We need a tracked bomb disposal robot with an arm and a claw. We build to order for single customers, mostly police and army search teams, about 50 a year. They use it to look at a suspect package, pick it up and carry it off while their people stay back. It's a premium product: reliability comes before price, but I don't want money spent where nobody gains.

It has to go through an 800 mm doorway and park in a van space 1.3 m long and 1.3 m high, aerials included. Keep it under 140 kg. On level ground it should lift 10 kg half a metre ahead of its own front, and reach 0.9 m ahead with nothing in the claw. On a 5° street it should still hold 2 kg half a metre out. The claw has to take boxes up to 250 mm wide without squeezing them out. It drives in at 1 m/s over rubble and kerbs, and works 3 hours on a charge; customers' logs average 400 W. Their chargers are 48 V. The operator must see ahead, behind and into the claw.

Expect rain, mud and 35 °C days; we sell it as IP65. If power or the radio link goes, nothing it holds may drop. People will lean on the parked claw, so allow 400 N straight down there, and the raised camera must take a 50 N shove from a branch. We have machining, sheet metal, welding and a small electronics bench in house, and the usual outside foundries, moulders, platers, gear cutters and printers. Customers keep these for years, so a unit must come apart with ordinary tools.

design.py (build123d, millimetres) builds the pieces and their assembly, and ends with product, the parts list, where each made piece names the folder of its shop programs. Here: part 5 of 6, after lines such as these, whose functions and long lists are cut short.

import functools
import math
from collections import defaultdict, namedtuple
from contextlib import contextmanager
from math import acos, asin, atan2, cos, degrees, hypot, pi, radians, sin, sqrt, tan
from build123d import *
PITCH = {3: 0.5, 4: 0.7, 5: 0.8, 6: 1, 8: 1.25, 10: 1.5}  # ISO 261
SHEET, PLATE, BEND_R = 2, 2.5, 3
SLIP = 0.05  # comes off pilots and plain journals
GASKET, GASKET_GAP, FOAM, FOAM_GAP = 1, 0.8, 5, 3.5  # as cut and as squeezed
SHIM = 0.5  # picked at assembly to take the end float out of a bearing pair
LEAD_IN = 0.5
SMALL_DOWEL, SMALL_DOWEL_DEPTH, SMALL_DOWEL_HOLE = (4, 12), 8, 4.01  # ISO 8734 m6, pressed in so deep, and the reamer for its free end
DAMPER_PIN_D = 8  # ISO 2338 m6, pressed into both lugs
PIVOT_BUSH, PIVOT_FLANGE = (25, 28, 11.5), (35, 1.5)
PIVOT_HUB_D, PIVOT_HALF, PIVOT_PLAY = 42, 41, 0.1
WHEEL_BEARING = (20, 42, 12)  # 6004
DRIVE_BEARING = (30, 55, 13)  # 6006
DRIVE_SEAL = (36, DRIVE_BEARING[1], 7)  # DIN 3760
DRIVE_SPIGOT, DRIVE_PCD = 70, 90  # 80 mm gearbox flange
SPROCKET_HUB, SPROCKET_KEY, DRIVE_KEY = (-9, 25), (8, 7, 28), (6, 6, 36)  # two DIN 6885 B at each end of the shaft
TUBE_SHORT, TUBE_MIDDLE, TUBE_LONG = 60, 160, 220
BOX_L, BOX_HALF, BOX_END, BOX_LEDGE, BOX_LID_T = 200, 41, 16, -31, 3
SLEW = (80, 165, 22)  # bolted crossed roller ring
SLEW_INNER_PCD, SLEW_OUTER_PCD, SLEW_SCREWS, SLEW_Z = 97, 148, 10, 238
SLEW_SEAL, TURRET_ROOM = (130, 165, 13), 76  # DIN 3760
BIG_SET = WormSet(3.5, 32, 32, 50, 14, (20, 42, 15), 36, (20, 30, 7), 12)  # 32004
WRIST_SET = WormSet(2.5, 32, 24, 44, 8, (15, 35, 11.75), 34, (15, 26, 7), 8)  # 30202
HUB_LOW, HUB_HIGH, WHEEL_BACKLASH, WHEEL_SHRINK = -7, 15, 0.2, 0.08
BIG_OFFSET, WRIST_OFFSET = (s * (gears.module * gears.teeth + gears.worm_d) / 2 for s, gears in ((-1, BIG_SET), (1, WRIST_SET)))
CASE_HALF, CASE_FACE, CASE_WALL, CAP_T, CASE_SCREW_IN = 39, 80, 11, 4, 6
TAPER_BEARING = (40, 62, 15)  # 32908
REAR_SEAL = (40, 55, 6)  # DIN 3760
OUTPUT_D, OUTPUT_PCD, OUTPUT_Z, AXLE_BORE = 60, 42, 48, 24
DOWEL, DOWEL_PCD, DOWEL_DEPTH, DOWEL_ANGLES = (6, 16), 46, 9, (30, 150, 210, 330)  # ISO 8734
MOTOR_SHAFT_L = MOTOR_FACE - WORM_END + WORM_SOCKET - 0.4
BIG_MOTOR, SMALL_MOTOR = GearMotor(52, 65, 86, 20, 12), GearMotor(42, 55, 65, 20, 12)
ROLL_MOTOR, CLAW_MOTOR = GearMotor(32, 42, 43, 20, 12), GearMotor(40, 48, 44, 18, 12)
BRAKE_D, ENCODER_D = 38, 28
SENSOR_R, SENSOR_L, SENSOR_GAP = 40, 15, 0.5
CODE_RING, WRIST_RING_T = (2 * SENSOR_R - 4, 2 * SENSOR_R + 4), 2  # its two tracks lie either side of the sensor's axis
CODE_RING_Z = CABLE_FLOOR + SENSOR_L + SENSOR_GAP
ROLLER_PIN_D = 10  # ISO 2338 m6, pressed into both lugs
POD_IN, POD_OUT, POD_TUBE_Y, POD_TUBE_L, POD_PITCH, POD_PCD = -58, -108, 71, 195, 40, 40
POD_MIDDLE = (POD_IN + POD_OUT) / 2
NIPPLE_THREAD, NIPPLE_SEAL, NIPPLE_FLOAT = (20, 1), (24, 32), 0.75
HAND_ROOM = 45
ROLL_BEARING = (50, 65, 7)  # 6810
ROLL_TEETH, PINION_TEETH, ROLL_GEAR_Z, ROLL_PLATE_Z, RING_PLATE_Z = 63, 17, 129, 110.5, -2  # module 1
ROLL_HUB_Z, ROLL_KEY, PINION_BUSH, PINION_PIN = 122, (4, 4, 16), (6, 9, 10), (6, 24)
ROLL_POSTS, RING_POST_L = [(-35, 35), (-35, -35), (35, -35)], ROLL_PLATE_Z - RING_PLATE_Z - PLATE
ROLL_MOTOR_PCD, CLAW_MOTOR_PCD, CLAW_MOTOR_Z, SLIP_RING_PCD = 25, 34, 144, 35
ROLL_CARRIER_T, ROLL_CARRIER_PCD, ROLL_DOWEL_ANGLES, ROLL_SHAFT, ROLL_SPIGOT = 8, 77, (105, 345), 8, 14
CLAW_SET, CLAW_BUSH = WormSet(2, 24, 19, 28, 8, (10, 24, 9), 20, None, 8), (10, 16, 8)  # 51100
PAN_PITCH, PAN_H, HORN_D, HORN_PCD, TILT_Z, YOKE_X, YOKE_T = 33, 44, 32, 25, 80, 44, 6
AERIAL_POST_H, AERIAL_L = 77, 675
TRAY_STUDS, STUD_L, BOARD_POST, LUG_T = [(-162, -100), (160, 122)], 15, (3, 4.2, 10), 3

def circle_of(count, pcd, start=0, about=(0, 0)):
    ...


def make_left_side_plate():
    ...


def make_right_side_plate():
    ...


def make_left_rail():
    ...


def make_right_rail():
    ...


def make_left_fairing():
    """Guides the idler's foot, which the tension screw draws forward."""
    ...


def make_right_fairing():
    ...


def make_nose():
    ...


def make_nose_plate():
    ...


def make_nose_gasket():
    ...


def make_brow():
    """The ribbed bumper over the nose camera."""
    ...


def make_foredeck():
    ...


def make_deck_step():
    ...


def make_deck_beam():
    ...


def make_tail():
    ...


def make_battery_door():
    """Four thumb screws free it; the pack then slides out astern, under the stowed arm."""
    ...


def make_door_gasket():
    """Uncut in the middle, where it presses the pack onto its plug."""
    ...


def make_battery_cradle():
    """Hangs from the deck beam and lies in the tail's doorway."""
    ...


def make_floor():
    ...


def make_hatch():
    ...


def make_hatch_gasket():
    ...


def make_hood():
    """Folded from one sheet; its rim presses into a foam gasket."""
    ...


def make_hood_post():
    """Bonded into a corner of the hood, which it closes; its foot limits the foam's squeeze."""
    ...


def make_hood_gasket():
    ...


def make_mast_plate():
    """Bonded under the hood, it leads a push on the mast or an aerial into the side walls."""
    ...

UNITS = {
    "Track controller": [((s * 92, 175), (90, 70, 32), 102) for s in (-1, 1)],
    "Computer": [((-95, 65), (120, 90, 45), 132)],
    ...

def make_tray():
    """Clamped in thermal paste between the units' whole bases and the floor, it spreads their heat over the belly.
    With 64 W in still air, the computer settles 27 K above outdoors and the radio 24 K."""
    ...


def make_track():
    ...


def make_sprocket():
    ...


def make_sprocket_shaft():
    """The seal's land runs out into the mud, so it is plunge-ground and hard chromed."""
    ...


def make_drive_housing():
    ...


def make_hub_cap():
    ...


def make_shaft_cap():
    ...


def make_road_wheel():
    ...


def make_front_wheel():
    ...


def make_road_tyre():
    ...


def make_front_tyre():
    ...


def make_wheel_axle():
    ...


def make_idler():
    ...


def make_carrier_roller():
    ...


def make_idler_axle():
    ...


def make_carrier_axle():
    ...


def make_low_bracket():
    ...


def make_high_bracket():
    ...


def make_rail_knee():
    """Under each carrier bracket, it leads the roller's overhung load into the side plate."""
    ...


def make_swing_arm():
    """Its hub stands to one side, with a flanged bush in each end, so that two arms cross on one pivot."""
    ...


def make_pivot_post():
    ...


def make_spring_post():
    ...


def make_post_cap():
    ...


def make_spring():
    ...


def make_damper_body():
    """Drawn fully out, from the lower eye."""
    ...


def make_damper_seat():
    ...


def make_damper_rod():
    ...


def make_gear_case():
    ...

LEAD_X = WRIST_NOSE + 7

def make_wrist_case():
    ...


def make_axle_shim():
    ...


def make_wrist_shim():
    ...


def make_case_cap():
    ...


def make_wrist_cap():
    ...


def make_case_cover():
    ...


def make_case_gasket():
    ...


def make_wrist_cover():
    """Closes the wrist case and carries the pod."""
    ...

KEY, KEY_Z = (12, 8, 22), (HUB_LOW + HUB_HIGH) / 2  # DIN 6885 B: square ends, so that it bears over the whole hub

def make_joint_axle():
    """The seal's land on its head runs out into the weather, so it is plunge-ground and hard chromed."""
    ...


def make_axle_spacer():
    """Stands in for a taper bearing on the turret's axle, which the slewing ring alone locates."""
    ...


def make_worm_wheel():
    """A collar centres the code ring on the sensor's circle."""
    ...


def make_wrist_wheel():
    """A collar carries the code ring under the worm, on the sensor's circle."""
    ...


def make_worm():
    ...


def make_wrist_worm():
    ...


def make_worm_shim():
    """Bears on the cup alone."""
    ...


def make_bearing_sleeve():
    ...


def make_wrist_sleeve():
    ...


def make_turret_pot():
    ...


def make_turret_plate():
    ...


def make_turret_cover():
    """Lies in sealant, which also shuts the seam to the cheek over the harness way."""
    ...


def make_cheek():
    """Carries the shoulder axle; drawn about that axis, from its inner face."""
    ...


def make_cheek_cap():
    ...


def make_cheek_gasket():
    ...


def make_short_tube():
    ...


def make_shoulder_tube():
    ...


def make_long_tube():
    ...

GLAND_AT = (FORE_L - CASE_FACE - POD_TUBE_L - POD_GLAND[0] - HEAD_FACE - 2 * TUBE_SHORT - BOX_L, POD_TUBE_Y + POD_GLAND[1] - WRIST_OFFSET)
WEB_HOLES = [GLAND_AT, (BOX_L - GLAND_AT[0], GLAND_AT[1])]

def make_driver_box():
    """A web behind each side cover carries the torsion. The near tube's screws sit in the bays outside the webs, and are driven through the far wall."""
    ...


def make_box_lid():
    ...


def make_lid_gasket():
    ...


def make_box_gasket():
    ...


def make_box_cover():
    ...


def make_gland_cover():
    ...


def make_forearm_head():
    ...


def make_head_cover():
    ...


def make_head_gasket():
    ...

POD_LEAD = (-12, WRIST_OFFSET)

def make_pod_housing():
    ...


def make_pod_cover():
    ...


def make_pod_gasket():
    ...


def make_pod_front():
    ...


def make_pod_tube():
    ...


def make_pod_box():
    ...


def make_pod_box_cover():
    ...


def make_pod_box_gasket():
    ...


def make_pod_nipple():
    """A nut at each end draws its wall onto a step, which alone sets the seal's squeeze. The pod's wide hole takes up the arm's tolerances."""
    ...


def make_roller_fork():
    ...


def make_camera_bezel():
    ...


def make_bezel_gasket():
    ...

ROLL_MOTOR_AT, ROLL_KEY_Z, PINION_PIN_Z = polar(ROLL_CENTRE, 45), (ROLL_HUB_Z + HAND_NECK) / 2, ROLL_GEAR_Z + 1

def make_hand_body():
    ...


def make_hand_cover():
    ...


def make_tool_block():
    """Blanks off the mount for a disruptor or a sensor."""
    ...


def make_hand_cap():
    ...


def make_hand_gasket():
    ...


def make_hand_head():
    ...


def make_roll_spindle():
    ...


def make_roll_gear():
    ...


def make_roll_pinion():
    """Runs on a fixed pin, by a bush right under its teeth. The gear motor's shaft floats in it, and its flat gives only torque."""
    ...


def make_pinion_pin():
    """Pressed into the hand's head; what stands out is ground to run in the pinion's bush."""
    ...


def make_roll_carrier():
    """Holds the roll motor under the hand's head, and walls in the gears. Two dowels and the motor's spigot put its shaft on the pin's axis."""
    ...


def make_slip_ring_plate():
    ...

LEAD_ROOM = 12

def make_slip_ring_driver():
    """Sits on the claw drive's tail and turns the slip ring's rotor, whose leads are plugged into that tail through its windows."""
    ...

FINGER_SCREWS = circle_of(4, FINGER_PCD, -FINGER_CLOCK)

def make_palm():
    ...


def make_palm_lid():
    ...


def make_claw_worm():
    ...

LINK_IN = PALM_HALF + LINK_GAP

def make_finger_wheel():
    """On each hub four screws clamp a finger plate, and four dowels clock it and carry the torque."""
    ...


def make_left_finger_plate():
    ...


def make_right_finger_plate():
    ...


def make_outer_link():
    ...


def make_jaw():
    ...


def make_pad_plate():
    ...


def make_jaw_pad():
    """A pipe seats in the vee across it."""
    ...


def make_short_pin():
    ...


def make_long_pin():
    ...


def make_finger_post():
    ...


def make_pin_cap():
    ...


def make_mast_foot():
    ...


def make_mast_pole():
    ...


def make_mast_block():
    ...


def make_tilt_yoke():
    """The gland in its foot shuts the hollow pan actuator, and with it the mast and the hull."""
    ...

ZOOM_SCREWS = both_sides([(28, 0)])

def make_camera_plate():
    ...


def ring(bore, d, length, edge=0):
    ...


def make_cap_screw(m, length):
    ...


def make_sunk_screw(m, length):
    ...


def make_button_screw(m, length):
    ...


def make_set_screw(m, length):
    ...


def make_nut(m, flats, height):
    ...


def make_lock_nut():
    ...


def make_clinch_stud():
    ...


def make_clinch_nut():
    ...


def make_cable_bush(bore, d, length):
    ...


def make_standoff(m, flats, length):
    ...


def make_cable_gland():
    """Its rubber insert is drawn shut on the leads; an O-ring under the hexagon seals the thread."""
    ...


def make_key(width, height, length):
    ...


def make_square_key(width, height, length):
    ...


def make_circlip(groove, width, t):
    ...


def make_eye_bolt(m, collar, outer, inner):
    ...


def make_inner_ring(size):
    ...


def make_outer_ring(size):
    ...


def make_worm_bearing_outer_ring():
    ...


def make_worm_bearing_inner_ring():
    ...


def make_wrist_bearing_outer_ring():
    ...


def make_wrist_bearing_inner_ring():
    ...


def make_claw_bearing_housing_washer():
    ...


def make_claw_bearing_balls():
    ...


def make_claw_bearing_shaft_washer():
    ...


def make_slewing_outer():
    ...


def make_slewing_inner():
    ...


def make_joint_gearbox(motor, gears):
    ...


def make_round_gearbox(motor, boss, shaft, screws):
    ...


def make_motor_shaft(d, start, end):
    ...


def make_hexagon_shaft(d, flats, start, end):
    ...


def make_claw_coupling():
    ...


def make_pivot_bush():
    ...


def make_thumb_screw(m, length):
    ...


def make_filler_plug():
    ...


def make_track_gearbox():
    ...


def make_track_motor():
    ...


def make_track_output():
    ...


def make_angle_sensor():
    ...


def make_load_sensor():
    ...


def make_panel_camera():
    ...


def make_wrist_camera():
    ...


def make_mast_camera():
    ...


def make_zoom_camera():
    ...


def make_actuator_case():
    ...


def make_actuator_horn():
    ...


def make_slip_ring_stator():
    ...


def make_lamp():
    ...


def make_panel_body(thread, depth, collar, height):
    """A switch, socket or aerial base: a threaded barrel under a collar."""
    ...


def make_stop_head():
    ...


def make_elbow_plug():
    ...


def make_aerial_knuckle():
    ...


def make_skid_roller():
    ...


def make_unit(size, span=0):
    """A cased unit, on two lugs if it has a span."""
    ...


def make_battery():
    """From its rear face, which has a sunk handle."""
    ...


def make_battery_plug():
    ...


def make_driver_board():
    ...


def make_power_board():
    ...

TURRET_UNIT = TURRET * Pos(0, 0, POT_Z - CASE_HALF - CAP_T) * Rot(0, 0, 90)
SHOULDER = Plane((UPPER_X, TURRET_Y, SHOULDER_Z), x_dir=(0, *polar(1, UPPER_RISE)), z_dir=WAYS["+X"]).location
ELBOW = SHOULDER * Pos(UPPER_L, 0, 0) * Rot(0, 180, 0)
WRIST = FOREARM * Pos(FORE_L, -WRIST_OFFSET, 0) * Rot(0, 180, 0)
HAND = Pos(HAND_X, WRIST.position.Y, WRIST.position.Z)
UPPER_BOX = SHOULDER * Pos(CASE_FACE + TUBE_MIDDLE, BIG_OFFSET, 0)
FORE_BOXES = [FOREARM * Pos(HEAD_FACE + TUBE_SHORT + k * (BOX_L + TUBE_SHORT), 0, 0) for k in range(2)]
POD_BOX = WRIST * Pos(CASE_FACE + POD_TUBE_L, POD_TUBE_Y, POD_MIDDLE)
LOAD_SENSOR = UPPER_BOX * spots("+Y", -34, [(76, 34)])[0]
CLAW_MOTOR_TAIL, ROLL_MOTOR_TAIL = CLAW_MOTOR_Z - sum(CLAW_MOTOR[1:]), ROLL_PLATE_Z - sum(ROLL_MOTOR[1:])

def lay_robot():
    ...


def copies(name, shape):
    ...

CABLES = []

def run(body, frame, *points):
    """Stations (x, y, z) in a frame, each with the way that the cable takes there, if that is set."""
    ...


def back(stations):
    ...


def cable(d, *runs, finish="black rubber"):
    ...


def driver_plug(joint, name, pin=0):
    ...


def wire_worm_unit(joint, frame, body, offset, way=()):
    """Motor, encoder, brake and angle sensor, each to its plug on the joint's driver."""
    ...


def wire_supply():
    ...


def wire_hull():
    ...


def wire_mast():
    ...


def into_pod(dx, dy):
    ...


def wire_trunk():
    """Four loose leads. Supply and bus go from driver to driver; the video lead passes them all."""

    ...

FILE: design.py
def wire_arm():
    wire_worm_unit("turret", TURRET_UNIT, "hull", BIG_OFFSET, [(275, 120), (285, 30)])
    wire_worm_unit("shoulder", SHOULDER, "upper arm", BIG_OFFSET, [(CASE_FACE + TUBE_MIDDLE + 24, 0)])
    wire_worm_unit("elbow", ELBOW, "upper arm", BIG_OFFSET, [(CASE_FACE + TUBE_LONG + 10, 0), (CASE_FACE + TUBE_LONG - 20, 0)])
    wire_worm_unit("wrist", WRIST, "forearm", WRIST_OFFSET, [(CASE_FACE + TUBE_LONG + 10, 0), (CASE_FACE + TUBE_LONG - 20, 0)])
    cable(3, run("upper arm", LOAD_SENSOR, (-8, 0, 5, "+Z")), run("upper arm", UPPER_BOX, (58, -6, 36), (WEB_HOLES[1][0] + 2, 8, 24, "-Z"), (58, 2, -10)), back(driver_plug("shoulder", "load")))
    ends = {"roll": [(-20, 20, -16), (8, 24, -27), (*ROLL_MOTOR_AT, ROLL_MOTOR_TAIL, "+Z")], "grip": [(-28, 0, -22, "-Z"), (-14, 0, -42, "+X"), (0, 0, RING_PLATE_Z + PLATE - 26, "+Z")]}
    for joint, plug, d, s, dx in (("roll", "motor", 5, 3, 3), ("grip", "motor", 5, -3, 3), ("roll", "sensor", 2.5, 4.5, -2), ("grip", "sensor", 2.5, -4.5, -2), ("roll", "brake", 2.5, 1.4, -1), ("grip", "brake", 2.5, -1.4, -1)):
        boxes = run("forearm", FORE_BOXES[0], (BOX_L - 12, 10 + s, 0, "+X"), (BOX_L + TUBE_SHORT + GLAND_AT[0] - 35, GLAND_AT[1] + s, 0, "+X"))
        pod = run("forearm", WRIST, (CASE_FACE + POD_TUBE_L + 45, POD_TUBE_Y + s, POD_MIDDLE - 2, "-X"), (55, POD_TUBE_Y + s, POD_MIDDLE - 2, "-X"), (8 - s, 26, POD_MIDDLE - 6), (0, s, POD_IN - 6, "+Z"))
        cable(d, driver_plug(joint, plug), boxes, into_pod(dx, s), pod, run("hand", HAND * Pos(dx, s, 0), (-HAND_ROOM - 2, 0, -4, "+X"), *ends[joint]))
    for s in (-1, 1):  # from the slip ring's rotor: motor and brake wires to one side, encoder wires to the other
        cable(2.5, run("claw", HAND, (s * 1.5, 0, CLAW_MOTOR_TAIL - LEAD_ROOM - 1, "+Z"), (s * 5, 0, CLAW_MOTOR_TAIL, "+Z")))
    outside = [(LEAD_X, WRIST_OFFSET, -17, "-Z"), (LEAD_X, WRIST_OFFSET, -CASE_HALF - 1, "-Z"), (-34, WRIST_OFFSET + 6, -49, "+X"), (*POD_LEAD, POD_IN + 1, "-Z"), (*POD_LEAD, POD_IN - 5, "-Z")]
    cable(3, run("forearm", WRIST, *outside, (30, POD_TUBE_Y, POD_MIDDLE + 6, "+X")), run("forearm", POD_BOX, (10, 0, 5, "+X"), (34, 0, 13, "+Z")))


def harness():
    wire_supply()
    wire_hull()
    wire_mast()
    wire_trunk()
    wire_arm()
    return CABLES


# ---- Materials and bought units

ALLOY, STRONG, FOLDING, STEEL = "aluminium 6061-T6", "aluminium 7075-T6", "aluminium 5052-H32", "alloy steel 42CrMo4"
SILVER, WARM, DARK = "#d3d7da anodised aluminium", "#a39c99 anodised aluminium", "#46484a anodised aluminium"
TRACK_DRIVE = "brushless servo motor 48 V 750 W with spring brake, encoder and right-angle hollow-shaft gearbox 25 to 1, 55 N m"
# Joint motors turn at 4000 a minute; their gearboxes pass three quarters of the torque, and a worm set half
SHOULDER_DRIVE = "brushless planetary gear motor 52 mm, 48 V 200 W, 107 to 1, 38 N m, brake, encoder"
ELBOW_DRIVE = "brushless planetary gear motor 52 mm, 48 V 200 W, 76 to 1, 27 N m, brake, encoder"
TURRET_DRIVE = "brushless planetary gear motor 42 mm, 48 V 100 W, 53 to 1, 9.5 N m, brake, encoder"
WRIST_DRIVE = "brushless planetary gear motor 42 mm, 48 V 100 W, 36 to 1, 6.4 N m, brake, encoder"
ROLL_DRIVE = "brushless planetary gear motor 32 mm, 48 V 60 W, 81 to 1, 8.5 N m, brake, multi-turn absolute encoder"
CLAW_DRIVE = "brushless planetary gear motor 40 mm, 48 V 60 W, 107 to 1, 9 N m, brake, multi-turn absolute encoder"
BATTERY_PACK = "slide-in lithium-ion battery pack 48 V 25 Ah, 80 A, with handle, protection board, thermistor and 100 A fuse"


def made(folder, material, finish, **more):
    return {"folder": folder, "material": material, "finish": finish, **more}


def bought(name, material, finish, grams, **more):
    return {"bought": name, "material": material, "finish": finish, "grams": grams, **more}


def female(m, points, start, end, pitch=None):
    return [{"male": False, "d": m, "pitch": pitch or PITCH[m], "from": [*p, start], "to": [*p, end]} for p in points]


def male(m, pitch, length):
    return [{"male": True, "d": m, "pitch": pitch, "from": [0, 0, 0], "to": [0, 0, -length]}]


if __name__ == "__main__":
    lay_robot()
    assembly = Compound(
        children=[
            *copies("Left side plate", make_left_side_plate()),  # Left side plate
            *copies("Right side plate", make_right_side_plate()),  # Right side plate
            *copies("Left rail", make_left_rail()),  # Left rail
            *copies("Right rail", make_right_rail()),  # Right rail
            *copies("Left fairing", make_left_fairing()),  # Left fairing
            *copies("Right fairing", make_right_fairing()),  # Right fairing
            *copies("Nose", make_nose()),  # Nose
            *copies("Brow", make_brow()),  # Brow
            *copies("Foredeck", make_foredeck()),  # Foredeck
            *copies("Deck step", make_deck_step()),  # Deck step
            *copies("Deck beam", make_deck_beam()),  # Deck beam
            *copies("Tail", make_tail()),  # Tail
            *copies("Low bracket", make_low_bracket()),  # Low bracket
            *copies("High bracket", make_high_bracket()),  # High bracket
            *copies("Rail knee", make_rail_knee()),  # Rail knee
            *copies("Battery door", make_battery_door()),  # Battery door
            *copies("Gear case", make_gear_case()),  # Gear case
            *copies("Wrist case", make_wrist_case()),  # Wrist case
            *copies("Case cap", make_case_cap()),  # Case cap
            *copies("Wrist cap", make_wrist_cap()),  # Wrist cap
            *copies("Wrist cover", make_wrist_cover()),  # Wrist cover
            *copies("Bearing sleeve", make_bearing_sleeve()),  # Bearing sleeve
            *copies("Wrist sleeve", make_wrist_sleeve()),  # Wrist sleeve
            *copies("Axle spacer", make_axle_spacer()),  # Axle spacer
            *copies("Cheek cap", make_cheek_cap()),  # Cheek cap
            *copies("Short tube", make_short_tube()),  # Short tube
            *copies("Shoulder tube", make_shoulder_tube()),  # Shoulder tube
            *copies("Long tube", make_long_tube()),  # Long tube
            *copies("Driver box", make_driver_box()),  # Driver box
            *copies("Forearm head", make_forearm_head()),  # Forearm head
            *copies("Pod housing", make_pod_housing()),  # Pod housing
            *copies("Pod tube", make_pod_tube()),  # Pod tube
            *copies("Pod box", make_pod_box()),  # Pod box
            *copies("Roller fork", make_roller_fork()),  # Roller fork
            *copies("Roll carrier", make_roll_carrier()),  # Roll carrier
            *copies("Hood post", make_hood_post()),  # Hood post
            *copies("Mast plate", make_mast_plate()),  # Mast plate
            *copies("Mast foot", make_mast_foot()),  # Mast foot
            *copies("Mast block", make_mast_block()),  # Mast block
            *copies("Turret pot", make_turret_pot()),  # Turret pot
            *copies("Turret plate", make_turret_plate()),  # Turret plate
            *copies("Cheek", make_cheek()),  # Cheek
            *copies("Tilt yoke", make_tilt_yoke()),  # Tilt yoke
            *copies("Sprocket", make_sprocket()),  # Sprocket
            *copies("Wheel axle", make_wheel_axle()),  # Wheel axle
            *copies("Idler axle", make_idler_axle()),  # Idler axle
            *copies("Carrier axle", make_carrier_axle()),  # Carrier axle
            *copies("Hub cap", make_hub_cap()),  # Hub cap
            *copies("Hand body", make_hand_body()),  # Hand body
            *copies("Hand cover", make_hand_cover()),  # Hand cover
            *copies("Tool block", make_tool_block()),  # Tool block
            *copies("Hand head", make_hand_head()),  # Hand head
            *copies("Roll spindle", make_roll_spindle()),  # Roll spindle
            *copies("Palm", make_palm()),  # Palm
            *copies("Palm lid", make_palm_lid()),  # Palm lid
            *copies("Left finger plate", make_left_finger_plate()),  # Left finger plate
            *copies("Right finger plate", make_right_finger_plate()),  # Right finger plate
            *copies("Outer link", make_outer_link()),  # Outer link
            *copies("Jaw", make_jaw()),  # Jaw
            *copies("Finger post", make_finger_post()),  # Finger post
            *copies("Nose plate", make_nose_plate()),  # Nose plate
            *copies("Floor", make_floor()),  # Floor
            *copies("Hatch", make_hatch()),  # Hatch
            *copies("Hood", make_hood()),  # Hood
            *copies("Tray", make_tray()),  # Tray
            *copies("Battery cradle", make_battery_cradle()),  # Battery cradle
            *copies("Case cover", make_case_cover()),  # Case cover
            *copies("Turret cover", make_turret_cover()),  # Turret cover
            *copies("Box lid", make_box_lid()),  # Box lid
            *copies("Box cover", make_box_cover()),  # Box cover
            *copies("Gland cover", make_gland_cover()),  # Gland cover
            *copies("Head cover", make_head_cover()),  # Head cover
            *copies("Pod cover", make_pod_cover()),  # Pod cover
            *copies("Pod front", make_pod_front()),  # Pod front
            *copies("Pod box cover", make_pod_box_cover()),  # Pod box cover
            *copies("Camera bezel", make_camera_bezel()),  # Camera bezel
            *copies("Slip ring plate", make_slip_ring_plate()),  # Slip ring plate
            *copies("Camera plate", make_camera_plate()),  # Camera plate
            *copies("Hand cap", make_hand_cap()),  # Hand cap
            *copies("Pad plate", make_pad_plate()),  # Pad plate
            *copies("Drive housing", make_drive_housing()),  # Drive housing
            *copies("Road wheel", make_road_wheel()),  # Road wheel
            *copies("Front wheel", make_front_wheel()),  # Front wheel
            *copies("Post cap", make_post_cap()),  # Post cap
            *copies("Shaft cap", make_shaft_cap()),  # Shaft cap
            *copies("Swing arm", make_swing_arm()),  # Swing arm
            *copies("Pivot post", make_pivot_post()),  # Pivot post
            *copies("Spring post", make_spring_post()),  # Spring post
            *copies("Mast pole", make_mast_pole()),  # Mast pole
            *copies("Pin cap", make_pin_cap()),  # Pin cap
            *copies("Idler", make_idler()),  # Idler
            *copies("Carrier roller", make_carrier_roller()),  # Carrier roller
            *copies("Slip ring driver", make_slip_ring_driver()),  # Slip ring driver
            *copies("Pod nipple", make_pod_nipple()),  # Pod nipple
            *copies("Road tyre", make_road_tyre()),  # Road tyre
            *copies("Front tyre", make_front_tyre()),  # Front tyre
            *copies("Jaw pad", make_jaw_pad()),  # Jaw pad
            *copies("Nose gasket", make_nose_gasket()),  # Nose gasket
            *copies("Hatch gasket", make_hatch_gasket()),  # Hatch gasket
            *copies("Door gasket", make_door_gasket()),  # Door gasket
            *copies("Cheek gasket", make_cheek_gasket()),  # Cheek gasket
            *copies("Lid gasket", make_lid_gasket()),  # Lid gasket
            *copies("Box gasket", make_box_gasket()),  # Box gasket
            *copies("Head gasket", make_head_gasket()),  # Head gasket
            *copies("Pod gasket", make_pod_gasket()),  # Pod gasket
            *copies("Pod box gasket", make_pod_box_gasket()),  # Pod box gasket
            *copies("Bezel gasket", make_bezel_gasket()),  # Bezel gasket
            *copies("Hand gasket", make_hand_gasket()),  # Hand gasket
            *copies("Case gasket", make_case_gasket()),  # Case gasket
            *copies("Hood gasket", make_hood_gasket()),  # Hood gasket
            *copies("Sprocket shaft", make_sprocket_shaft()),  # Sprocket shaft
            *copies("Joint axle", make_joint_axle()),  # Joint axle
            *copies("Roll gear", make_roll_gear()),  # Roll gear
            *copies("Roll pinion", make_roll_pinion()),  # Roll pinion
            *copies("Pinion pin", make_pinion_pin()),  # Pinion pin
            *copies("Short pin", make_short_pin()),  # Short pin
            *copies("Long pin", make_long_pin()),  # Long pin
            *copies("Axle shim", make_axle_shim()),  # Axle shim
            *copies("Wrist shim", make_wrist_shim()),  # Wrist shim
            *copies("Worm shim", make_worm_shim()),  # Worm shim
            *copies("Spring", make_spring()),  # Spring
            *copies("Driver board", make_driver_board()),  # Driver board
            *copies("Power board", make_power_board()),  # Power board
            *copies("Track", make_track()),  # Track
            *copies("Worm", make_worm()),  # Worm

            *copies("Worm wheel", make_worm_wheel()),  # Worm wheel
            *copies("Wrist worm", make_wrist_worm()),  # Wrist worm
            *copies("Wrist wheel", make_wrist_wheel()),  # Wrist wheel
            *copies("Claw worm", make_claw_worm()),  # Claw worm
            *copies("Finger wheel", make_finger_wheel()),  # Finger wheel
            *copies("Claw bearing housing washer", make_claw_bearing_housing_washer()),  # Claw bearing housing washer
            *copies("Claw bearing balls", make_claw_bearing_balls()),  # Claw bearing balls
            *copies("Claw bearing shaft washer", make_claw_bearing_shaft_washer()),  # Claw bearing shaft washer
            *copies("Wheel bearing outer ring", make_outer_ring(WHEEL_BEARING)),  # Wheel bearing outer ring
            *copies("Wheel bearing inner ring", make_inner_ring(WHEEL_BEARING)),  # Wheel bearing inner ring
            *copies("Drive bearing outer ring", make_outer_ring(DRIVE_BEARING)),  # Drive bearing outer ring
            *copies("Drive bearing inner ring", make_inner_ring(DRIVE_BEARING)),  # Drive bearing inner ring
            *copies("Taper bearing outer ring", make_outer_ring(TAPER_BEARING)),  # Taper bearing outer ring
            *copies("Taper bearing inner ring", make_inner_ring(TAPER_BEARING)),  # Taper bearing inner ring
            *copies("Worm bearing outer ring", make_worm_bearing_outer_ring()),  # Worm bearing outer ring
            *copies("Worm bearing inner ring", make_worm_bearing_inner_ring()),  # Worm bearing inner ring
            *copies("Wrist worm bearing outer ring", make_wrist_bearing_outer_ring()),  # Wrist worm bearing outer ring
            *copies("Wrist worm bearing inner ring", make_wrist_bearing_inner_ring()),  # Wrist worm bearing inner ring
            *copies("Roll bearing outer ring", make_outer_ring(ROLL_BEARING)),  # Roll bearing outer ring
            *copies("Roll bearing inner ring", make_inner_ring(ROLL_BEARING)),  # Roll bearing inner ring
            *copies("Slewing outer ring", make_slewing_outer()),  # Slewing outer ring
            *copies("Slewing inner ring", make_slewing_inner()),  # Slewing inner ring
            *copies("Axle seal", ring(OUTPUT_D - SLIP, 75, 8)),  # Axle seal
            *copies("Rear seal", ring(*REAR_SEAL)),  # Rear seal
            *copies("Worm seal", ring(*BIG_SET.seal)),  # Worm seal
            *copies("Wrist worm seal", ring(*WRIST_SET.seal)),  # Wrist worm seal
            *copies("Slewing seal", ring(*SLEW_SEAL)),  # Slewing seal
            *copies("Drive seal", ring(*DRIVE_SEAL)),  # Drive seal
            *copies("Pivot bush", make_pivot_bush()),  # Pivot bush
            *copies("Pivot felt", ring(PIVOT_FLANGE[0], PIVOT_HUB_D, PIVOT_FLANGE[1] + PIVOT_PLAY)),  # Pivot felt
            *copies("Claw bush", ring(*CLAW_BUSH, 0.3)),  # Claw bush
            *copies("Pinion bush", ring(*PINION_BUSH, 0.3)),  # Pinion bush
            *copies("Long finger bush", ring(30, 34, 12)),  # Long finger bush
            *copies("Short finger bush", ring(30, 34, 5)),  # Short finger bush
            *copies("Damper body", make_damper_body()),  # Damper body
            *copies("Damper rod", make_damper_rod()),  # Damper rod
            *copies("Damper seat", make_damper_seat()),  # Damper seat
            *copies("Damper pin", ring(0, DAMPER_PIN_D, 32, LEAD_IN)),  # Damper pin
            *copies("Roller pin", ring(0, ROLLER_PIN_D, 70, LEAD_IN)),  # Roller pin
            *copies("Dowel", ring(0, *DOWEL, LEAD_IN)),  # Dowel
            *copies("Small dowel", ring(0, *SMALL_DOWEL, 0.4)),  # Small dowel
            *copies("Wrist worm shim", ring(25, WRIST_SET.bearing[1] - 0.1, SHIM)),  # Wrist worm shim
            *copies("Claw shim", ring(17, CLAW_SET.bearing[1] - 0.1, SHIM)),  # Claw shim
            *copies("Key 12x8x22", make_square_key(*KEY)),  # Key 12x8x22
            *copies("Key 8x7x28", make_square_key(*SPROCKET_KEY)),  # Key 8x7x28
            *copies("Key 6x6x36", make_square_key(*DRIVE_KEY)),  # Key 6x6x36
            *copies("Key 4x4x16", make_key(*ROLL_KEY)),  # Key 4x4x16
            *copies("Circlip 30", make_circlip(28.6, 3, 1.5)),  # Circlip 30
            *copies("Circlip 40", make_circlip(37.5, 4, 1.75)),  # Circlip 40
            *copies("Circlip 50", make_circlip(47, 4.5, 2)),  # Circlip 50
            *copies("Eye bolt M8", make_eye_bolt(8, 20, 36, 20)),  # Eye bolt M8
            *copies("Eye bolt M6", make_eye_bolt(6, 17, 28, 16)),  # Eye bolt M6
            *copies("Track gearbox", make_track_gearbox()),  # Track gearbox
            *copies("Track motor", make_track_motor()),  # Track motor
            *copies("Track brake", ring(0, 76, 35, 2)),  # Track brake
            *copies("Track encoder", ring(0, 56, 22, 2)),  # Track encoder
            *copies("Track gearbox output", make_track_output()),  # Track gearbox output
            *copies("Shoulder gearbox", make_joint_gearbox(BIG_MOTOR, BIG_SET)),  # Shoulder gearbox
            *copies("Shoulder motor", ring(0, BIG_MOTOR.d, BIG_MOTOR.motor, 1)),  # Shoulder motor
            *copies("Shoulder brake", ring(0, BRAKE_D, BIG_MOTOR.brake, 1)),  # Shoulder brake
            *copies("Shoulder encoder", ring(0, ENCODER_D, BIG_MOTOR.encoder, 1)),  # Shoulder encoder
            *copies("Shoulder motor shaft", make_hexagon_shaft(15, BIG_SET.flats, 3.5, MOTOR_SHAFT_L)),  # Shoulder motor shaft
            *copies("Elbow gearbox", make_joint_gearbox(BIG_MOTOR, BIG_SET)),  # Elbow gearbox
            *copies("Elbow motor", ring(0, BIG_MOTOR.d, BIG_MOTOR.motor, 1)),  # Elbow motor
            *copies("Elbow brake", ring(0, BRAKE_D, BIG_MOTOR.brake, 1)),  # Elbow brake
            *copies("Elbow encoder", ring(0, ENCODER_D, BIG_MOTOR.encoder, 1)),  # Elbow encoder
            *copies("Elbow motor shaft", make_hexagon_shaft(15, BIG_SET.flats, 3.5, MOTOR_SHAFT_L)),  # Elbow motor shaft
            *copies("Turret gearbox", make_joint_gearbox(SMALL_MOTOR, BIG_SET)),  # Turret gearbox
            *copies("Turret motor", ring(0, SMALL_MOTOR.d, SMALL_MOTOR.motor, 1)),  # Turret motor
            *copies("Turret brake", ring(0, BRAKE_D, SMALL_MOTOR.brake, 1)),  # Turret brake
            *copies("Turret encoder", ring(0, ENCODER_D, SMALL_MOTOR.encoder, 1)),  # Turret encoder
            *copies("Turret motor shaft", make_hexagon_shaft(15, BIG_SET.flats, 3.5, MOTOR_SHAFT_L)),  # Turret motor shaft
            *copies("Wrist gearbox", make_joint_gearbox(SMALL_MOTOR, WRIST_SET)),  # Wrist gearbox
            *copies("Wrist motor", ring(0, SMALL_MOTOR.d, SMALL_MOTOR.motor, 1)),  # Wrist motor
            *copies("Wrist brake", ring(0, BRAKE_D, SMALL_MOTOR.brake, 1)),  # Wrist brake
            *copies("Wrist encoder", ring(0, ENCODER_D, SMALL_MOTOR.encoder, 1)),  # Wrist encoder
            *copies("Wrist motor shaft", make_hexagon_shaft(15, WRIST_SET.flats, 3.5, MOTOR_SHAFT_L)),  # Wrist motor shaft
            *copies("Claw coupling", make_claw_coupling()),  # Claw coupling
            *copies("Encoder ring", ring(*CODE_RING, HUB_LOW + 2 - CODE_RING_Z)),  # Encoder ring
            *copies("Wrist encoder ring", ring(*CODE_RING, WRIST_RING_T)),  # Wrist encoder ring
            *copies("Angle sensor", make_angle_sensor()),  # Angle sensor
            *copies("Load sensor", make_load_sensor()),  # Load sensor
            *copies("Filler plug", make_filler_plug()),  # Filler plug
            *copies("Roll gearbox", make_round_gearbox(ROLL_MOTOR, ROLL_SPIGOT, ROLL_SHAFT, circle_of(3, ROLL_MOTOR_PCD, 45))),  # Roll gearbox
            *copies("Roll motor", ring(0, ROLL_MOTOR.d, ROLL_MOTOR.motor, 1)),  # Roll motor
            *copies("Roll brake", ring(0, ROLL_MOTOR.d, ROLL_MOTOR.brake, 1)),  # Roll brake
            *copies("Roll encoder", ring(0, ROLL_MOTOR.d, ROLL_MOTOR.encoder, 1)),  # Roll encoder
            *copies("Roll motor shaft", make_motor_shaft(ROLL_SHAFT, 2.5, 18)),  # Roll motor shaft
            *copies("Claw gearbox", make_round_gearbox(CLAW_MOTOR, 22, 10, circle_of(4, CLAW_MOTOR_PCD, 45))),  # Claw gearbox
            *copies("Claw motor", ring(0, CLAW_MOTOR.d, CLAW_MOTOR.motor, 1)),  # Claw motor
            *copies("Claw brake", ring(0, CLAW_MOTOR.d, CLAW_MOTOR.brake, 1)),  # Claw brake
            *copies("Claw encoder", ring(0, CLAW_MOTOR.d, CLAW_MOTOR.encoder, 1)),  # Claw encoder
            *copies("Claw motor shaft", make_hexagon_shaft(10, CLAW_SET.flats, 2.8, 14.5)),  # Claw motor shaft
            *copies("Slip ring stator", make_slip_ring_stator()),  # Slip ring stator
            *copies("Slip ring rotor", ring(0, 8, 26.5)),  # Slip ring rotor
            *copies("Long standoff", make_standoff(4, 7, RING_POST_L)),  # Long standoff
            *copies("Board standoff", ring(*BOARD_POST)),  # Board standoff
            *copies("Skid roller", make_skid_roller()),  # Skid roller
            *copies("Battery", make_battery()),  # Battery
            *copies("Battery plug", make_battery_plug()),  # Battery plug
            *copies("Thumb screw", make_thumb_screw(5, 16)),  # Thumb screw
            *copies("Track controller", make_unit(*UNITS["Track controller"][0][1:])),  # Track controller
            *copies("Computer", make_unit(*UNITS["Computer"][0][1:])),  # Computer
            *copies("Radio", make_unit(*UNITS["Radio"][0][1:])),  # Radio
            *copies("Converter", make_unit(*UNITS["Converter"][0][1:])),  # Converter
            *copies("Contactor", make_unit(*UNITS["Contactor"][0][1:])),  # Contactor
            *copies("Video encoder", make_unit((38, 38, 10))),  # Video encoder
            *copies("Brake chopper", make_unit(*UNITS["Brake chopper"][0][1:])),  # Brake chopper
            *copies("Driving camera", make_panel_camera()),  # Driving camera
            *copies("Driving camera lens", ring(0, 14, 2)),  # Driving camera lens
            *copies("Mast camera", make_mast_camera()),  # Mast camera
            *copies("Mast camera lens", ring(0, 14, 2)),  # Mast camera lens
            *copies("Zoom camera", make_zoom_camera()),  # Zoom camera
            *copies("Zoom camera lens", ring(0, 32, 2)),  # Zoom camera lens
            *copies("Wrist camera", make_wrist_camera()),  # Wrist camera
            *copies("Camera actuator", make_actuator_case()),  # Camera actuator
            *copies("Camera actuator horn", make_actuator_horn()),  # Camera actuator horn
            *copies("Lamp", make_lamp()),  # Lamp
            *copies("Stop button", make_panel_body(16, 28, 20, 5)),  # Stop button
            *copies("Stop button head", make_stop_head()),  # Stop button head
            *copies("Push button", make_panel_body(16, 26, 20, 7)),  # Push button
            *copies("Main switch", make_panel_body(16, 26, 24, 18)),  # Main switch
            *copies("Deck socket", make_panel_body(22, 18, 32, 8)),  # Deck socket
            *copies("Deck plug", make_elbow_plug()),  # Deck plug
            *copies("Charging socket", make_panel_body(22, 18, 32, 12)),  # Charging socket
            *copies("Aerial base", make_panel_body(16, 14, 18, AERIAL_POST_H)),  # Aerial base
            *copies("Aerial knuckle", make_aerial_knuckle()),  # Aerial knuckle
            *copies("Aerial whip", ring(0, 21, AERIAL_L - 72, 3)),  # Aerial whip
            *copies("Panel nut M10", make_nut(10, 14, 3)),  # Panel nut M10
            *copies("Panel nut M16", make_nut(16, 19, 4)),  # Panel nut M16
            *copies("Panel nut M20", make_nut(20, 24, 4)),  # Panel nut M20
            *copies("Panel nut M22", make_nut(22, 27, 4)),  # Panel nut M22
            *copies("Panel seal M10", ring(10, 18, GASKET)),  # Panel seal M10
            *copies("Panel seal M16", ring(16, 20, GASKET)),  # Panel seal M16
            *copies("Panel seal M22", ring(22, 30, GASKET)),  # Panel seal M22
            *copies("Nipple seal", ring(*NIPPLE_SEAL, GASKET)),  # Nipple seal
            *copies("Vent plug", make_panel_body(22, 18, 32, 8)),  # Vent plug
            *copies("Blanking plug", make_panel_body(10, 8, 18, 10)),  # Blanking plug
            *copies("Grommet", make_cable_bush(3, 4.5, 4)),  # Grommet
            *copies("Clinch nut", make_clinch_nut()),  # Clinch nut
            *copies("Clinch stud", make_clinch_stud()),  # Clinch stud
            *copies("Lock nut M4", make_lock_nut()),  # Lock nut M4
            *copies("Cable gland", make_cable_gland()),  # Cable gland
            *copies("Cable bush", make_cable_bush(7.6, 9, YOKE_T)),  # Cable bush
            *copies("Button screw M3x6", make_button_screw(3, 6)),  # Button screw M3x6
            *copies("Button screw M3x8", make_button_screw(3, 8)),  # Button screw M3x8
            *copies("Button screw M3x12", make_button_screw(3, 12)),  # Button screw M3x12
            *copies("Button screw M4x8", make_button_screw(4, 8)),  # Button screw M4x8
            *copies("Button screw M4x10", make_button_screw(4, 10)),  # Button screw M4x10
            *copies("Button screw M4x12", make_button_screw(4, 12)),  # Button screw M4x12
            *copies("Button screw M5x16", make_button_screw(5, 16)),  # Button screw M5x16
            *copies("Button screw M6x8", make_button_screw(6, 8)),  # Button screw M6x8
            *copies("Button screw M8x16", make_button_screw(8, 16)),  # Button screw M8x16
            *copies("Cap screw M3x8", make_cap_screw(3, 8)),  # Cap screw M3x8
            *copies("Cap screw M3x10", make_cap_screw(3, 10)),  # Cap screw M3x10
            *copies("Cap screw M3x12", make_cap_screw(3, 12)),  # Cap screw M3x12
            *copies("Cap screw M3x16", make_cap_screw(3, 16)),  # Cap screw M3x16
            *copies("Cap screw M4x12", make_cap_screw(4, 12)),  # Cap screw M4x12
            *copies("Cap screw M4x20", make_cap_screw(4, 20)),  # Cap screw M4x20
            *copies("Cap screw M4x40", make_cap_screw(4, 40)),  # Cap screw M4x40
            *copies("Cap screw M5x16", make_cap_screw(5, 16)),  # Cap screw M5x16
            *copies("Cap screw M5x20", make_cap_screw(5, 20)),  # Cap screw M5x20
            *copies("Cap screw M5x25", make_cap_screw(5, 25)),  # Cap screw M5x25
            *copies("Cap screw M6x16", make_cap_screw(6, 16)),  # Cap screw M6x16
            *copies("Cap screw M6x20", make_cap_screw(6, 20)),  # Cap screw M6x20
            *copies("Cap screw M6x25", make_cap_screw(6, 25)),  # Cap screw M6x25
            *copies("Cap screw M6x30", make_cap_screw(6, 30)),  # Cap screw M6x30
            *copies("Cap screw M8x16", make_cap_screw(8, 16)),  # Cap screw M8x16
            *copies("Cap screw M8x20", make_cap_screw(8, 20)),  # Cap screw M8x20
            *copies("Cap screw M8x35", make_cap_screw(8, 35)),  # Cap screw M8x35
            *copies("Cap screw M10x25", make_cap_screw(10, 25)),  # Cap screw M10x25
            *copies("Countersunk screw M3x8", make_sunk_screw(3, 8)),  # Countersunk screw M3x8
            *copies("Countersunk screw M3x10", make_sunk_screw(3, 10)),  # Countersunk screw M3x10
            *copies("Countersunk screw M3x14", make_sunk_screw(3, 14)),  # Countersunk screw M3x14
            *copies("Countersunk screw M4x12", make_sunk_screw(4, 12)),  # Countersunk screw M4x12
            *copies("Countersunk screw M4x16", make_sunk_screw(4, 16)),  # Countersunk screw M4x16
            *copies("Countersunk screw M4x20", make_sunk_screw(4, 20)),  # Countersunk screw M4x20
            *copies("Countersunk screw M4x25", make_sunk_screw(4, 25)),  # Countersunk screw M4x25
            *copies("Countersunk screw M5x12", make_sunk_screw(5, 12)),  # Countersunk screw M5x12
            *copies("Countersunk screw M5x16", make_sunk_screw(5, 16)),  # Countersunk screw M5x16
            *copies("Countersunk screw M5x20", make_sunk_screw(5, 20)),  # Countersunk screw M5x20
            *copies("Countersunk screw M6x16", make_sunk_screw(6, 16)),  # Countersunk screw M6x16
            *copies("Countersunk screw M8x20", make_sunk_screw(8, 20)),  # Countersunk screw M8x20
            *copies("Countersunk screw M8x25", make_sunk_screw(8, 25)),  # Countersunk screw M8x25
            *copies("Set screw M5x6", make_set_screw(5, 6)),  # Set screw M5x6
        ]
    )

    product = {
        "name": "Tracked bomb disposal robot",
        "yearly": 50,
        "pieces": {
            "Left side plate": made("left_side_plate", ALLOY, SILVER),
            "Right side plate": made("right_side_plate", ALLOY, SILVER),
            "Left rail": made("left_rail", ALLOY, SILVER),
            "Right rail": made("right_rail", ALLOY, SILVER),
            "Left fairing": made("left_fairing", ALLOY, SILVER),
            "Right fairing": made("right_fairing", ALLOY, SILVER),
            "Nose": made("nose", ALLOY, SILVER),
            "Brow": made("brow", ALLOY, SILVER),
            "Foredeck": made("foredeck", ALLOY, SILVER),
            "Deck step": made("deck_step", ALLOY, SILVER),
            "Deck beam": made("deck_beam", ALLOY, SILVER),
            "Tail": made("tail", ALLOY, SILVER),
            "Low bracket": made("low_bracket", ALLOY, SILVER),
            "High bracket": made("high_bracket", ALLOY, SILVER),
            "Rail knee": made("rail_knee", ALLOY, SILVER),
            "Battery door": made("battery_door", ALLOY, SILVER),
            "Gear case": made("gear_case", ALLOY, SILVER),
            "Wrist case": made("wrist_case", ALLOY, SILVER),
            "Case cap": made("case_cap", ALLOY, SILVER),
            "Wrist cap": made("wrist_cap", ALLOY, SILVER),
            "Wrist cover": made("wrist_cover", ALLOY, SILVER),
            "Bearing sleeve": made("bearing_sleeve", ALLOY, SILVER),
            "Wrist sleeve": made("wrist_sleeve", ALLOY, SILVER),
            "Axle spacer": made("axle_spacer", ALLOY, SILVER),
            "Cheek cap": made("cheek_cap", ALLOY, SILVER),
            "Short tube": made("short_tube", ALLOY, SILVER),
            "Shoulder tube": made("shoulder_tube", ALLOY, SILVER),
            "Long tube": made("long_tube", ALLOY, SILVER),
            "Driver box": made("driver_box", ALLOY, SILVER),
            "Forearm head": made("forearm_head", ALLOY, SILVER),
            "Pod housing": made("pod_housing", ALLOY, SILVER),
            "Pod tube": made("pod_tube", ALLOY, SILVER),
            "Pod box": made("pod_box", ALLOY, SILVER),
            "Roller fork": made("roller_fork", ALLOY, SILVER),
            "Roll carrier": made("roll_carrier", ALLOY, SILVER),
            "Hood post": made("hood_post", ALLOY, SILVER),
            "Mast plate": made("mast_plate", ALLOY, SILVER),
            "Mast foot": made("mast_foot", ALLOY, SILVER),
            "Mast block": made("mast_block", ALLOY, SILVER),
            "Turret pot": made("turret_pot", STRONG, SILVER),
            "Turret plate": made("turret_plate", STRONG, SILVER),
            "Cheek": made("cheek", STRONG, SILVER),
            "Tilt yoke": made("tilt_yoke", STRONG, SILVER),
            "Sprocket": made("sprocket", STRONG, SILVER),
            "Wheel axle": made("wheel_axle", STRONG, SILVER),
            "Idler axle": made("idler_axle", STRONG, SILVER),
            "Carrier axle": made("carrier_axle", STRONG, SILVER),
            "Hub cap": made("hub_cap", STRONG, SILVER),
            "Hand body": made("hand_body", ALLOY, WARM),
            "Hand cover": made("hand_cover", ALLOY, WARM),
            "Tool block": made("tool_block", ALLOY, WARM),
            "Hand head": made("hand_head", ALLOY, WARM),
            "Roll spindle": made("roll_spindle", STRONG, WARM),
            "Palm": made("palm", STRONG, WARM),
            "Palm lid": made("palm_lid", STRONG, WARM),
            "Left finger plate": made("left_finger_plate", STRONG, WARM),
            "Right finger plate": made("right_finger_plate", STRONG, WARM),
            "Outer link": made("outer_link", STRONG, WARM),
            "Jaw": made("jaw", STRONG, WARM),
            "Finger post": made("finger_post", STRONG, WARM),
            "Nose plate": made("nose_plate", FOLDING, SILVER),
            "Floor": made("floor", FOLDING, SILVER),
            "Hatch": made("hatch", FOLDING, SILVER),
            "Hood": made("hood", FOLDING, SILVER),
            "Tray": made("tray", FOLDING, SILVER),
            "Battery cradle": made("battery_cradle", FOLDING, SILVER),
            "Case cover": made("case_cover", FOLDING, SILVER),
            "Turret cover": made("turret_cover", FOLDING, SILVER),
            "Box lid": made("box_lid", FOLDING, SILVER),
            "Box cover": made("box_cover", FOLDING, SILVER),
            "Gland cover": made("gland_cover", FOLDING, SILVER),
            "Head cover": made("head_cover", FOLDING, SILVER),
            "Pod cover": made("pod_cover", FOLDING, SILVER),
            "Pod front": made("pod_front", FOLDING, SILVER),
            "Pod box cover": made("pod_box_cover", FOLDING, SILVER),
            "Camera bezel": made("camera_bezel", FOLDING, SILVER),
            "Slip ring plate": made("slip_ring_plate", FOLDING, SILVER),
            "Camera plate": made("camera_plate", FOLDING, SILVER),
            "Hand cap": made("hand_cap", FOLDING, WARM),
            "Pad plate": made("pad_plate", ALLOY, WARM),
            "Drive housing": made("drive_housing", ALLOY, DARK),
            "Road wheel": made("road_wheel", ALLOY, DARK),
            "Front wheel": made("front_wheel", ALLOY, DARK),
            "Post cap": made("post_cap", ALLOY, DARK),
            "Shaft cap": made("shaft_cap", ALLOY, DARK),
            "Swing arm": made("swing_arm", STRONG, DARK),
            "Pivot post": made("pivot_post", STRONG, DARK),
            "Spring post": made("spring_post", STRONG, DARK),
            "Mast pole": made("mast_pole", STRONG, "#8b8e92 paint"),
            "Pin cap": made("pin_cap", ALLOY, "black anodised aluminium"),
            "Idler": made("idler", "acetal (POM)", "#26282b plastic"),
            "Carrier roller": made("carrier_roller", "acetal (POM)", "#26282b plastic"),
            "Slip ring driver": made("slip_ring_driver", "acetal (POM)", "#26282b plastic"),
            "Pod nipple": made("pod_nipple", ALLOY, DARK),
            "Road tyre": made("road_tyre", "rubber NR", "black rubber"),
            "Front tyre": made("front_tyre", "rubber NR", "black rubber"),
            "Jaw pad": made("jaw_pad", "rubber NR", "black rubber"),
            "Nose gasket": made("nose_gasket", "rubber EPDM", "black rubber"),
            "Hatch gasket": made("hatch_gasket", "foam", "black rubber"),
            "Door gasket": made("door_gasket", "rubber EPDM", "black rubber"),
            "Cheek gasket": made("cheek_gasket", "rubber EPDM", "black rubber"),
            "Lid gasket": made("lid_gasket", "rubber EPDM", "black rubber"),
            "Box gasket": made("box_gasket", "rubber EPDM", "black rubber"),
            "Head gasket": made("head_gasket", "rubber EPDM", "black rubber"),
            "Pod gasket": made("pod_gasket", "foam", "black rubber"),
            "Pod box gasket": made("pod_box_gasket", "rubber EPDM", "black rubber"),
            "Bezel gasket": made("bezel_gasket", "rubber EPDM", "black rubber"),
            "Hand gasket": made("hand_gasket", "rubber EPDM", "black rubber"),
            "Case gasket": made("case_gasket", "rubber NBR", "black rubber"),
            "Hood gasket": made("hood_gasket", "foam", "black rubber"),
            "Sprocket shaft": made("sprocket_shaft", STEEL, "chrome"),
            "Joint axle": made("joint_axle", STEEL, "chrome"),
            "Roll gear": made("roll_gear", STEEL, "steel"),
            "Roll pinion": made("roll_pinion", STEEL, "steel"),
            "Pinion pin": made("pinion_pin", STEEL, "steel"),
            "Short pin": made("short_pin", "stainless steel 303", "stainless steel"),
            "Long pin": made("long_pin", "stainless steel 303", "stainless steel"),
            "Axle shim": made("axle_shim", "stainless steel 304", "stainless steel"),
            "Wrist shim": made("wrist_shim", "stainless steel 304", "stainless steel"),
            "Worm shim": made("worm_shim", "stainless steel 304", "stainless steel"),
            "Spring": made("spring", "spring steel", "black paint"),
            "Driver board": made("driver_board", "FR4", "green plastic"),
            "Power board": made("power_board", "FR4", "green plastic"),
            "Track": bought("rubber robot track 120 x 60 x 44, aramid cord", "rubber", "#1d2026 rubber", 3700),
            "Worm": bought("ground worm of a matched set, module 3.5, 32 to 1, centres 72", "case-hardened steel 16MnCr5", "steel", 480),
            "Worm wheel": bought("throated worm wheel of a matched set, module 3.5, 32 teeth, bore 40", "aluminium bronze", "bronze", 1230),
            "Wrist worm": bought("ground worm of a matched set, module 2.5, 32 to 1, centres 52", "case-hardened steel 16MnCr5", "steel", 255),
            "Wrist wheel": bought("throated worm wheel of a matched set, module 2.5, 32 teeth, bore 40", "aluminium bronze", "bronze", 522),
            "Claw worm": bought("ground worm of a matched set, module 2, 24 to 1, centres 33.5", "case-hardened steel 16MnCr5", "steel", 105),
            "Finger wheel": bought("throated worm wheel of a matched set, module 2, 24 teeth, two hubs", "aluminium bronze", "bronze", 318, threads=female(4, FINGER_SCREWS, LINK_IN, LINK_IN - 10) + female(4, FINGER_SCREWS, -LINK_IN, 10 - LINK_IN)),
            "Claw bearing housing washer": bought("thrust ball bearing 51100, 10 x 24 x 9", "bearing steel 100Cr6", "ground steel", 7.4),
            "Claw bearing balls": bought("thrust ball bearing 51100, 10 x 24 x 9", "bearing steel 100Cr6 balls in a pressed steel cage", "bright steel", 5),
            "Claw bearing shaft washer": bought("thrust ball bearing 51100, 10 x 24 x 9", "bearing steel 100Cr6", "ground steel", 7.6),
            "Wheel bearing outer ring": bought("ball bearing 6004-2RS, 20 x 42 x 12", "bearing steel", "steel", 47),
            "Wheel bearing inner ring": bought("ball bearing 6004-2RS, 20 x 42 x 12", "bearing steel", "steel", 22),
            "Drive bearing outer ring": bought("ball bearing 6006-2RS, 30 x 55 x 13", "bearing steel", "steel", 80),
            "Drive bearing inner ring": bought("ball bearing 6006-2RS, 30 x 55 x 13", "bearing steel", "steel", 36),
            "Taper bearing outer ring": bought("taper roller bearing 32908, 40 x 62 x 15", "bearing steel", "steel", 105),
            "Taper bearing inner ring": bought("taper roller bearing 32908, 40 x 62 x 15", "bearing steel", "steel", 55),
            "Worm bearing outer ring": bought("taper roller bearing 32004, 20 x 42 x 15", "bearing steel", "steel", 38),
            "Worm bearing inner ring": bought("taper roller bearing 32004, 20 x 42 x 15", "bearing steel", "steel", 59),
            "Wrist worm bearing outer ring": bought("taper roller bearing 30202, 15 x 35 x 11.75", "bearing steel 100Cr6", "ground steel", 16),
            "Wrist worm bearing inner ring": bought("taper roller bearing 30202, 15 x 35 x 11.75", "bearing steel 100Cr6 ring and rollers, pressed steel cage", "ground steel", 34),
            "Roll bearing outer ring": bought("thin section ball bearing 6810-2RS, 50 x 65 x 7", "bearing steel", "steel", 34),
            "Roll bearing inner ring": bought("thin section ball bearing 6810-2RS, 50 x 65 x 7", "bearing steel", "steel", 18),
            "Slewing outer ring": bought("sealed crossed roller slewing bearing 80 x 165 x 22, ten M5 in each ring", "bearing steel", "steel", 1480),
            "Slewing inner ring": bought("sealed crossed roller slewing bearing 80 x 165 x 22, ten M5 in each ring", "bearing steel", "steel", 1120, threads=female(5, circle_of(SLEW_SCREWS, SLEW_INNER_PCD, 18), SLEW[2], 0)),
            "Axle seal": bought("shaft seal 60 x 75 x 8, NBR", "rubber NBR", "black rubber", 22),
            "Rear seal": bought("shaft seal 40 x 55 x 6, NBR", "rubber NBR", "black rubber", 11),
            "Worm seal": bought("shaft seal 20 x 30 x 7, NBR", "rubber NBR", "black rubber", 5),
            "Wrist worm seal": bought("shaft seal 15 x 26 x 7, NBR", "rubber NBR", "black rubber", 4),
            "Slewing seal": bought("shaft seal with dust lip 130 x 165 x 13, NBR", "rubber NBR", "black rubber", 150),
            "Drive seal": bought("shaft seal 36 x 55 x 7, NBR", "rubber NBR", "black rubber", 15),
            "Pivot bush": bought("flanged plain bush 25 x 28 x 11.5, PTFE-lined bronze", "bronze", "bronze", 16),
            "Pivot felt": bought("oiled felt ring 35 x 42 x 2", "felt", "grey felt", 0.4),  # drawn as squeezed
            "Claw bush": bought("sintered bush 10 x 16 x 8", "bronze", "bronze", 7),
            "Pinion bush": bought("sintered bush 6 x 9 x 10", "bronze", "bronze", 2.4),
            "Long finger bush": bought("plain bush 30 x 34 x 12, polymer", "PA6", "grey plastic", 4),
            "Short finger bush": bought("plain bush 30 x 34 x 5, polymer", "PA6", "grey plastic", 2),
            "Damper body": bought("oil damper for a coil-over spring, 110 between eyes, 15 stroke", "aluminium", "black paint", 70),
            "Damper rod": bought("oil damper for a coil-over spring, 110 between eyes, 15 stroke", "steel", "chrome", 45),
            "Damper seat": bought("oil damper for a coil-over spring, 110 between eyes, 15 stroke", "aluminium", "black paint", 6),
            "Damper pin": {"bought": "ISO2338 8x32"},
            "Roller pin": {"bought": "ISO2338 10x70"},
            "Dowel": bought("hardened dowel pin ISO 8734 6 x 16", "hardened steel", "steel", 3.5),
            "Small dowel": bought("hardened dowel pin ISO 8734 4 x 12", "hardened steel", "steel", 1.2),
            "Wrist worm shim": bought("shim ring DIN 988 25 x 35 x 0.5", "steel", "steel", 1.8),
            "Claw shim": bought("shim ring DIN 988 17 x 24 x 0.5", "steel", "steel", 1),
            "Key 12x8x22": bought("parallel key DIN 6885 B 12 x 8 x 22", "steel C45", "steel", 16),
            "Key 8x7x28": bought("parallel key DIN 6885 B 8 x 7 x 28", "steel C45", "steel", 12),
            "Key 6x6x36": bought("parallel key DIN 6885 B 6 x 6 x 36", "steel C45", "steel", 10),
            "Key 4x4x16": bought("parallel key DIN 6885 A 4 x 4 x 16", "steel C45", "steel", 2),
            "Circlip 30": bought("external circlip DIN 471 30 x 1.5", "spring steel", "blackened steel", 3, flexible=True),
            "Circlip 40": bought("external circlip DIN 471 40 x 1.75", "spring steel", "blackened steel", 6, flexible=True),
            "Circlip 50": bought("external circlip DIN 471 50 x 2", "spring steel", "blackened steel", 10, flexible=True),
            "Eye bolt M8": bought("stainless lashing eye M8, ring 36 x 20", "stainless steel 304", "stainless steel", 47, threads=male(8, 1.25, 13)),
            "Eye bolt M6": bought("stainless lashing eye M6, ring 28 x 16", "stainless steel 304", "stainless steel", 25, threads=male(6, 1, 13)),
            "Track gearbox": bought(TRACK_DRIVE, "aluminium and steel", "aluminium", 2200, threads=female(6, circle_of(4, DRIVE_PCD, 45), 0, -14)),
            "Track motor": bought(TRACK_DRIVE, "aluminium and steel", "black paint", 2100),
            "Track brake": bought(TRACK_DRIVE, "steel", "zinc steel", 600),
            "Track encoder": bought(TRACK_DRIVE, "PA6", "black plastic", 70),
            "Track gearbox output": bought(TRACK_DRIVE, "steel", "steel", 480),
            "Shoulder gearbox": bought(SHOULDER_DRIVE, "steel", "steel", 739),
            "Shoulder motor": bought(SHOULDER_DRIVE, "steel and copper", "black paint", 880),
            "Shoulder brake": bought(SHOULDER_DRIVE, "steel", "zinc steel", 120),
            "Shoulder encoder": bought(SHOULDER_DRIVE, "PA6", "black plastic", 12),
            "Shoulder motor shaft": bought(SHOULDER_DRIVE, "steel", "steel", 33),
            "Elbow gearbox": bought(ELBOW_DRIVE, "steel", "steel", 739),
            "Elbow motor": bought(ELBOW_DRIVE, "steel and copper", "black paint", 880),
            "Elbow brake": bought(ELBOW_DRIVE, "steel", "zinc steel", 120),
            "Elbow encoder": bought(ELBOW_DRIVE, "PA6", "black plastic", 12),
            "Elbow motor shaft": bought(ELBOW_DRIVE, "steel", "steel", 33),
            "Turret gearbox": bought(TURRET_DRIVE, "steel", "steel", 419),
            "Turret motor": bought(TURRET_DRIVE, "steel and copper", "black paint", 380),
            "Turret brake": bought(TURRET_DRIVE, "steel", "zinc steel", 120),
            "Turret encoder": bought(TURRET_DRIVE, "PA6", "black plastic", 12),
            "Turret motor shaft": bought(TURRET_DRIVE, "steel", "steel", 33),
            "Wrist gearbox": bought(WRIST_DRIVE, "steel", "steel", 421),
            "Wrist motor": bought(WRIST_DRIVE, "steel and copper", "black paint", 380),
            "Wrist brake": bought(WRIST_DRIVE, "steel", "zinc steel", 120),
            "Wrist encoder": bought(WRIST_DRIVE, "PA6", "black plastic", 12),
            "Wrist motor shaft": bought(WRIST_DRIVE, "steel", "steel", 20),
            "Claw coupling": bought("sleeve coupling 14 x 24, hexagon bore 8, hardened", "steel", "blackened steel", 18),
            "Encoder ring": bought("magnetic code ring 76 x 84 x 9.5, two tracks", "bonded ferrite", "black plastic", 30),
            "Wrist encoder ring": bought("magnetic code ring 76 x 84 x 2, two tracks", "bonded ferrite on steel", "black plastic", 11),
            "Angle sensor": bought("absolute magnetic angle sensor M10 x 1, 3.3 V, SSI", "stainless steel", "stainless steel", 12, threads=male(10, 1, SENSOR_L)),
            "Load sensor": bought("bonded strain sensor with amplifier, 3.3 V", "stainless steel", "stainless steel", 6),
            "Filler plug": bought("screw plug DIN 908 M10 x 1, with seal", "steel", "zinc steel", 8, threads=male(10, 1, 8)),
            "Roll gearbox": bought(ROLL_DRIVE, "steel", "steel", 197, threads=female(3, circle_of(3, ROLL_MOTOR_PCD, 45), 0, -7)),
            "Roll motor": bought(ROLL_DRIVE, "steel and copper", "black paint", 190),
            "Roll brake": bought(ROLL_DRIVE, "steel", "zinc steel", 75),
            "Roll encoder": bought(ROLL_DRIVE, "aluminium", "black paint", 18),
            "Roll motor shaft": bought(ROLL_DRIVE, "steel", "steel", 8),
            "Claw gearbox": bought(CLAW_DRIVE, "steel", "steel", 337, threads=female(3, circle_of(4, CLAW_MOTOR_PCD, 45), 0, -7)),
            "Claw motor": bought(CLAW_DRIVE, "steel and copper", "black paint", 260),
            "Claw brake": bought(CLAW_DRIVE, "steel", "zinc steel", 110),
            "Claw encoder": bought(CLAW_DRIVE, "aluminium", "black paint", 25),
            "Claw motor shaft": bought(CLAW_DRIVE, "steel", "steel", 9),
            "Slip ring stator": bought("capsule slip ring 22, 12 ways, 5 A", "PA6", "black plastic", 25),
            "Slip ring rotor": bought("capsule slip ring 22, 12 ways, 5 A", "PA6", "black plastic", 5),
            "Long standoff": bought("hexagon standoff M4 x 110, male and female", "aluminium", "aluminium", 13, threads=male(4, 0.7, 8) + female(4, [(0, 0)], RING_POST_L, RING_POST_L - 8)),
            "Board standoff": {"bought": "STANDOFF M3x10"},
            "Skid roller": bought("rubber-tyred roller 54 x 27, plain bore 10", "PA6", "#2a2d31 plastic", 70),
            "Battery": bought(BATTERY_PACK, "ABS", "#2456a8 plastic", 7000),

            "Battery plug": bought("floating blind-mate battery connector, 60 V 120 A", "PA6", "black plastic", 45),
            "Thumb screw": bought("knurled thumb screw DIN 464 M5 x 16", "stainless steel 303", "stainless steel", 16, threads=male(5, 0.8, 16)),
            "Track controller": bought("brushless motor controller 48 V 40 A, CAN, with brake output", "aluminium", "black paint", 300),
            "Computer": bought("fanless computer with video encoder, Ethernet switch, CAN and tilt sensor, 12 V 25 W", "aluminium", "dark grey paint", 480),
            "Radio": bought("mesh video radio 12 V 15 W", "aluminium", "aluminium", 250),
            "Converter": bought("DC converter 48 V to 12 V, 150 W", "aluminium", "aluminium", 220),
            "Contactor": bought("sealed two-pole DC contactor 48 V 100 A", "PA6", "black plastic", 180),
            "Video encoder": bought("video encoder module 12 V 2 W, on thermal adhesive", "aluminium", "black paint", 22),
            "Brake chopper": bought("brake chopper with resistor for a 48 V rail, clamps at 57 V, 30 A peak", "aluminium", "aluminium", 210),
            "Driving camera": bought("panel camera M22 with infrared, 12 V 2 W, IP67", "aluminium", "aluminium", 42, threads=male(22, 1, 26)),
            "Driving camera lens": bought("panel camera M22 with infrared, 12 V 2 W, IP67", "glass", "black plastic", 1),
            "Mast camera": bought("bullet camera 20, 12 V 1 W, IP67", "aluminium", "aluminium", 16),
            "Mast camera lens": bought("bullet camera 20, 12 V 1 W, IP67", "glass", "black plastic", 1),
            "Zoom camera": bought("zoom camera 10 x, 12 V 4 W, IP66", "aluminium", "aluminium", 280, threads=female(3, ZOOM_SCREWS, 0, 7)),
            "Zoom camera lens": bought("zoom camera 10 x, 12 V 4 W, IP66", "glass", "black plastic", 4),
            "Wrist camera": bought("disc camera 34, 12 V 1 W, IP67", "PC", "black plastic", 20),
            "Camera actuator": bought("hollow worm servo actuator 38, 12 V 10 W, 400 to 1, 2 N m, CAN, IP67", "aluminium", "aluminium", 130),
            "Camera actuator horn": bought("hollow worm servo actuator 38, 12 V 10 W, 400 to 1, 2 N m, CAN, IP67", "aluminium", "black paint", 18, threads=female(3, circle_of(4, HORN_PCD, 45), PAN_H, PAN_H - 7)),
            "Lamp": bought("LED work lamp 40 x 20, 12 V 3 W, IP67", "aluminium", "black paint", 26, threads=male(10, 1, 20)),
            "Stop button": bought("sealed mushroom stop switch M16, latching, 2 NC, 60 V 3 A, IP67", "PA6", "grey plastic", 11, threads=male(16, 1, 28)),
            "Stop button head": bought("sealed mushroom stop switch M16, latching, 2 NC, 60 V 3 A, IP67", "PA6", "red plastic", 6),
            "Push button": bought("sealed push button 16 mm, momentary, 3 A", "PA6", "#12967a plastic", 12, threads=male(16, 1, 26)),
            "Main switch": bought("sealed rotary switch 16 mm with knob, 60 V 5 A", "PA6", "black plastic", 20, threads=male(16, 1, 26)),
            "Deck socket": bought("circular connector M22, 12 pins, socket with elbow plug, IP67", "brass", "nickel", 45, threads=male(22, 1, 18)),
            "Deck plug": bought("circular connector M22, 12 pins, socket with elbow plug, IP67", "brass", "nickel", 80),
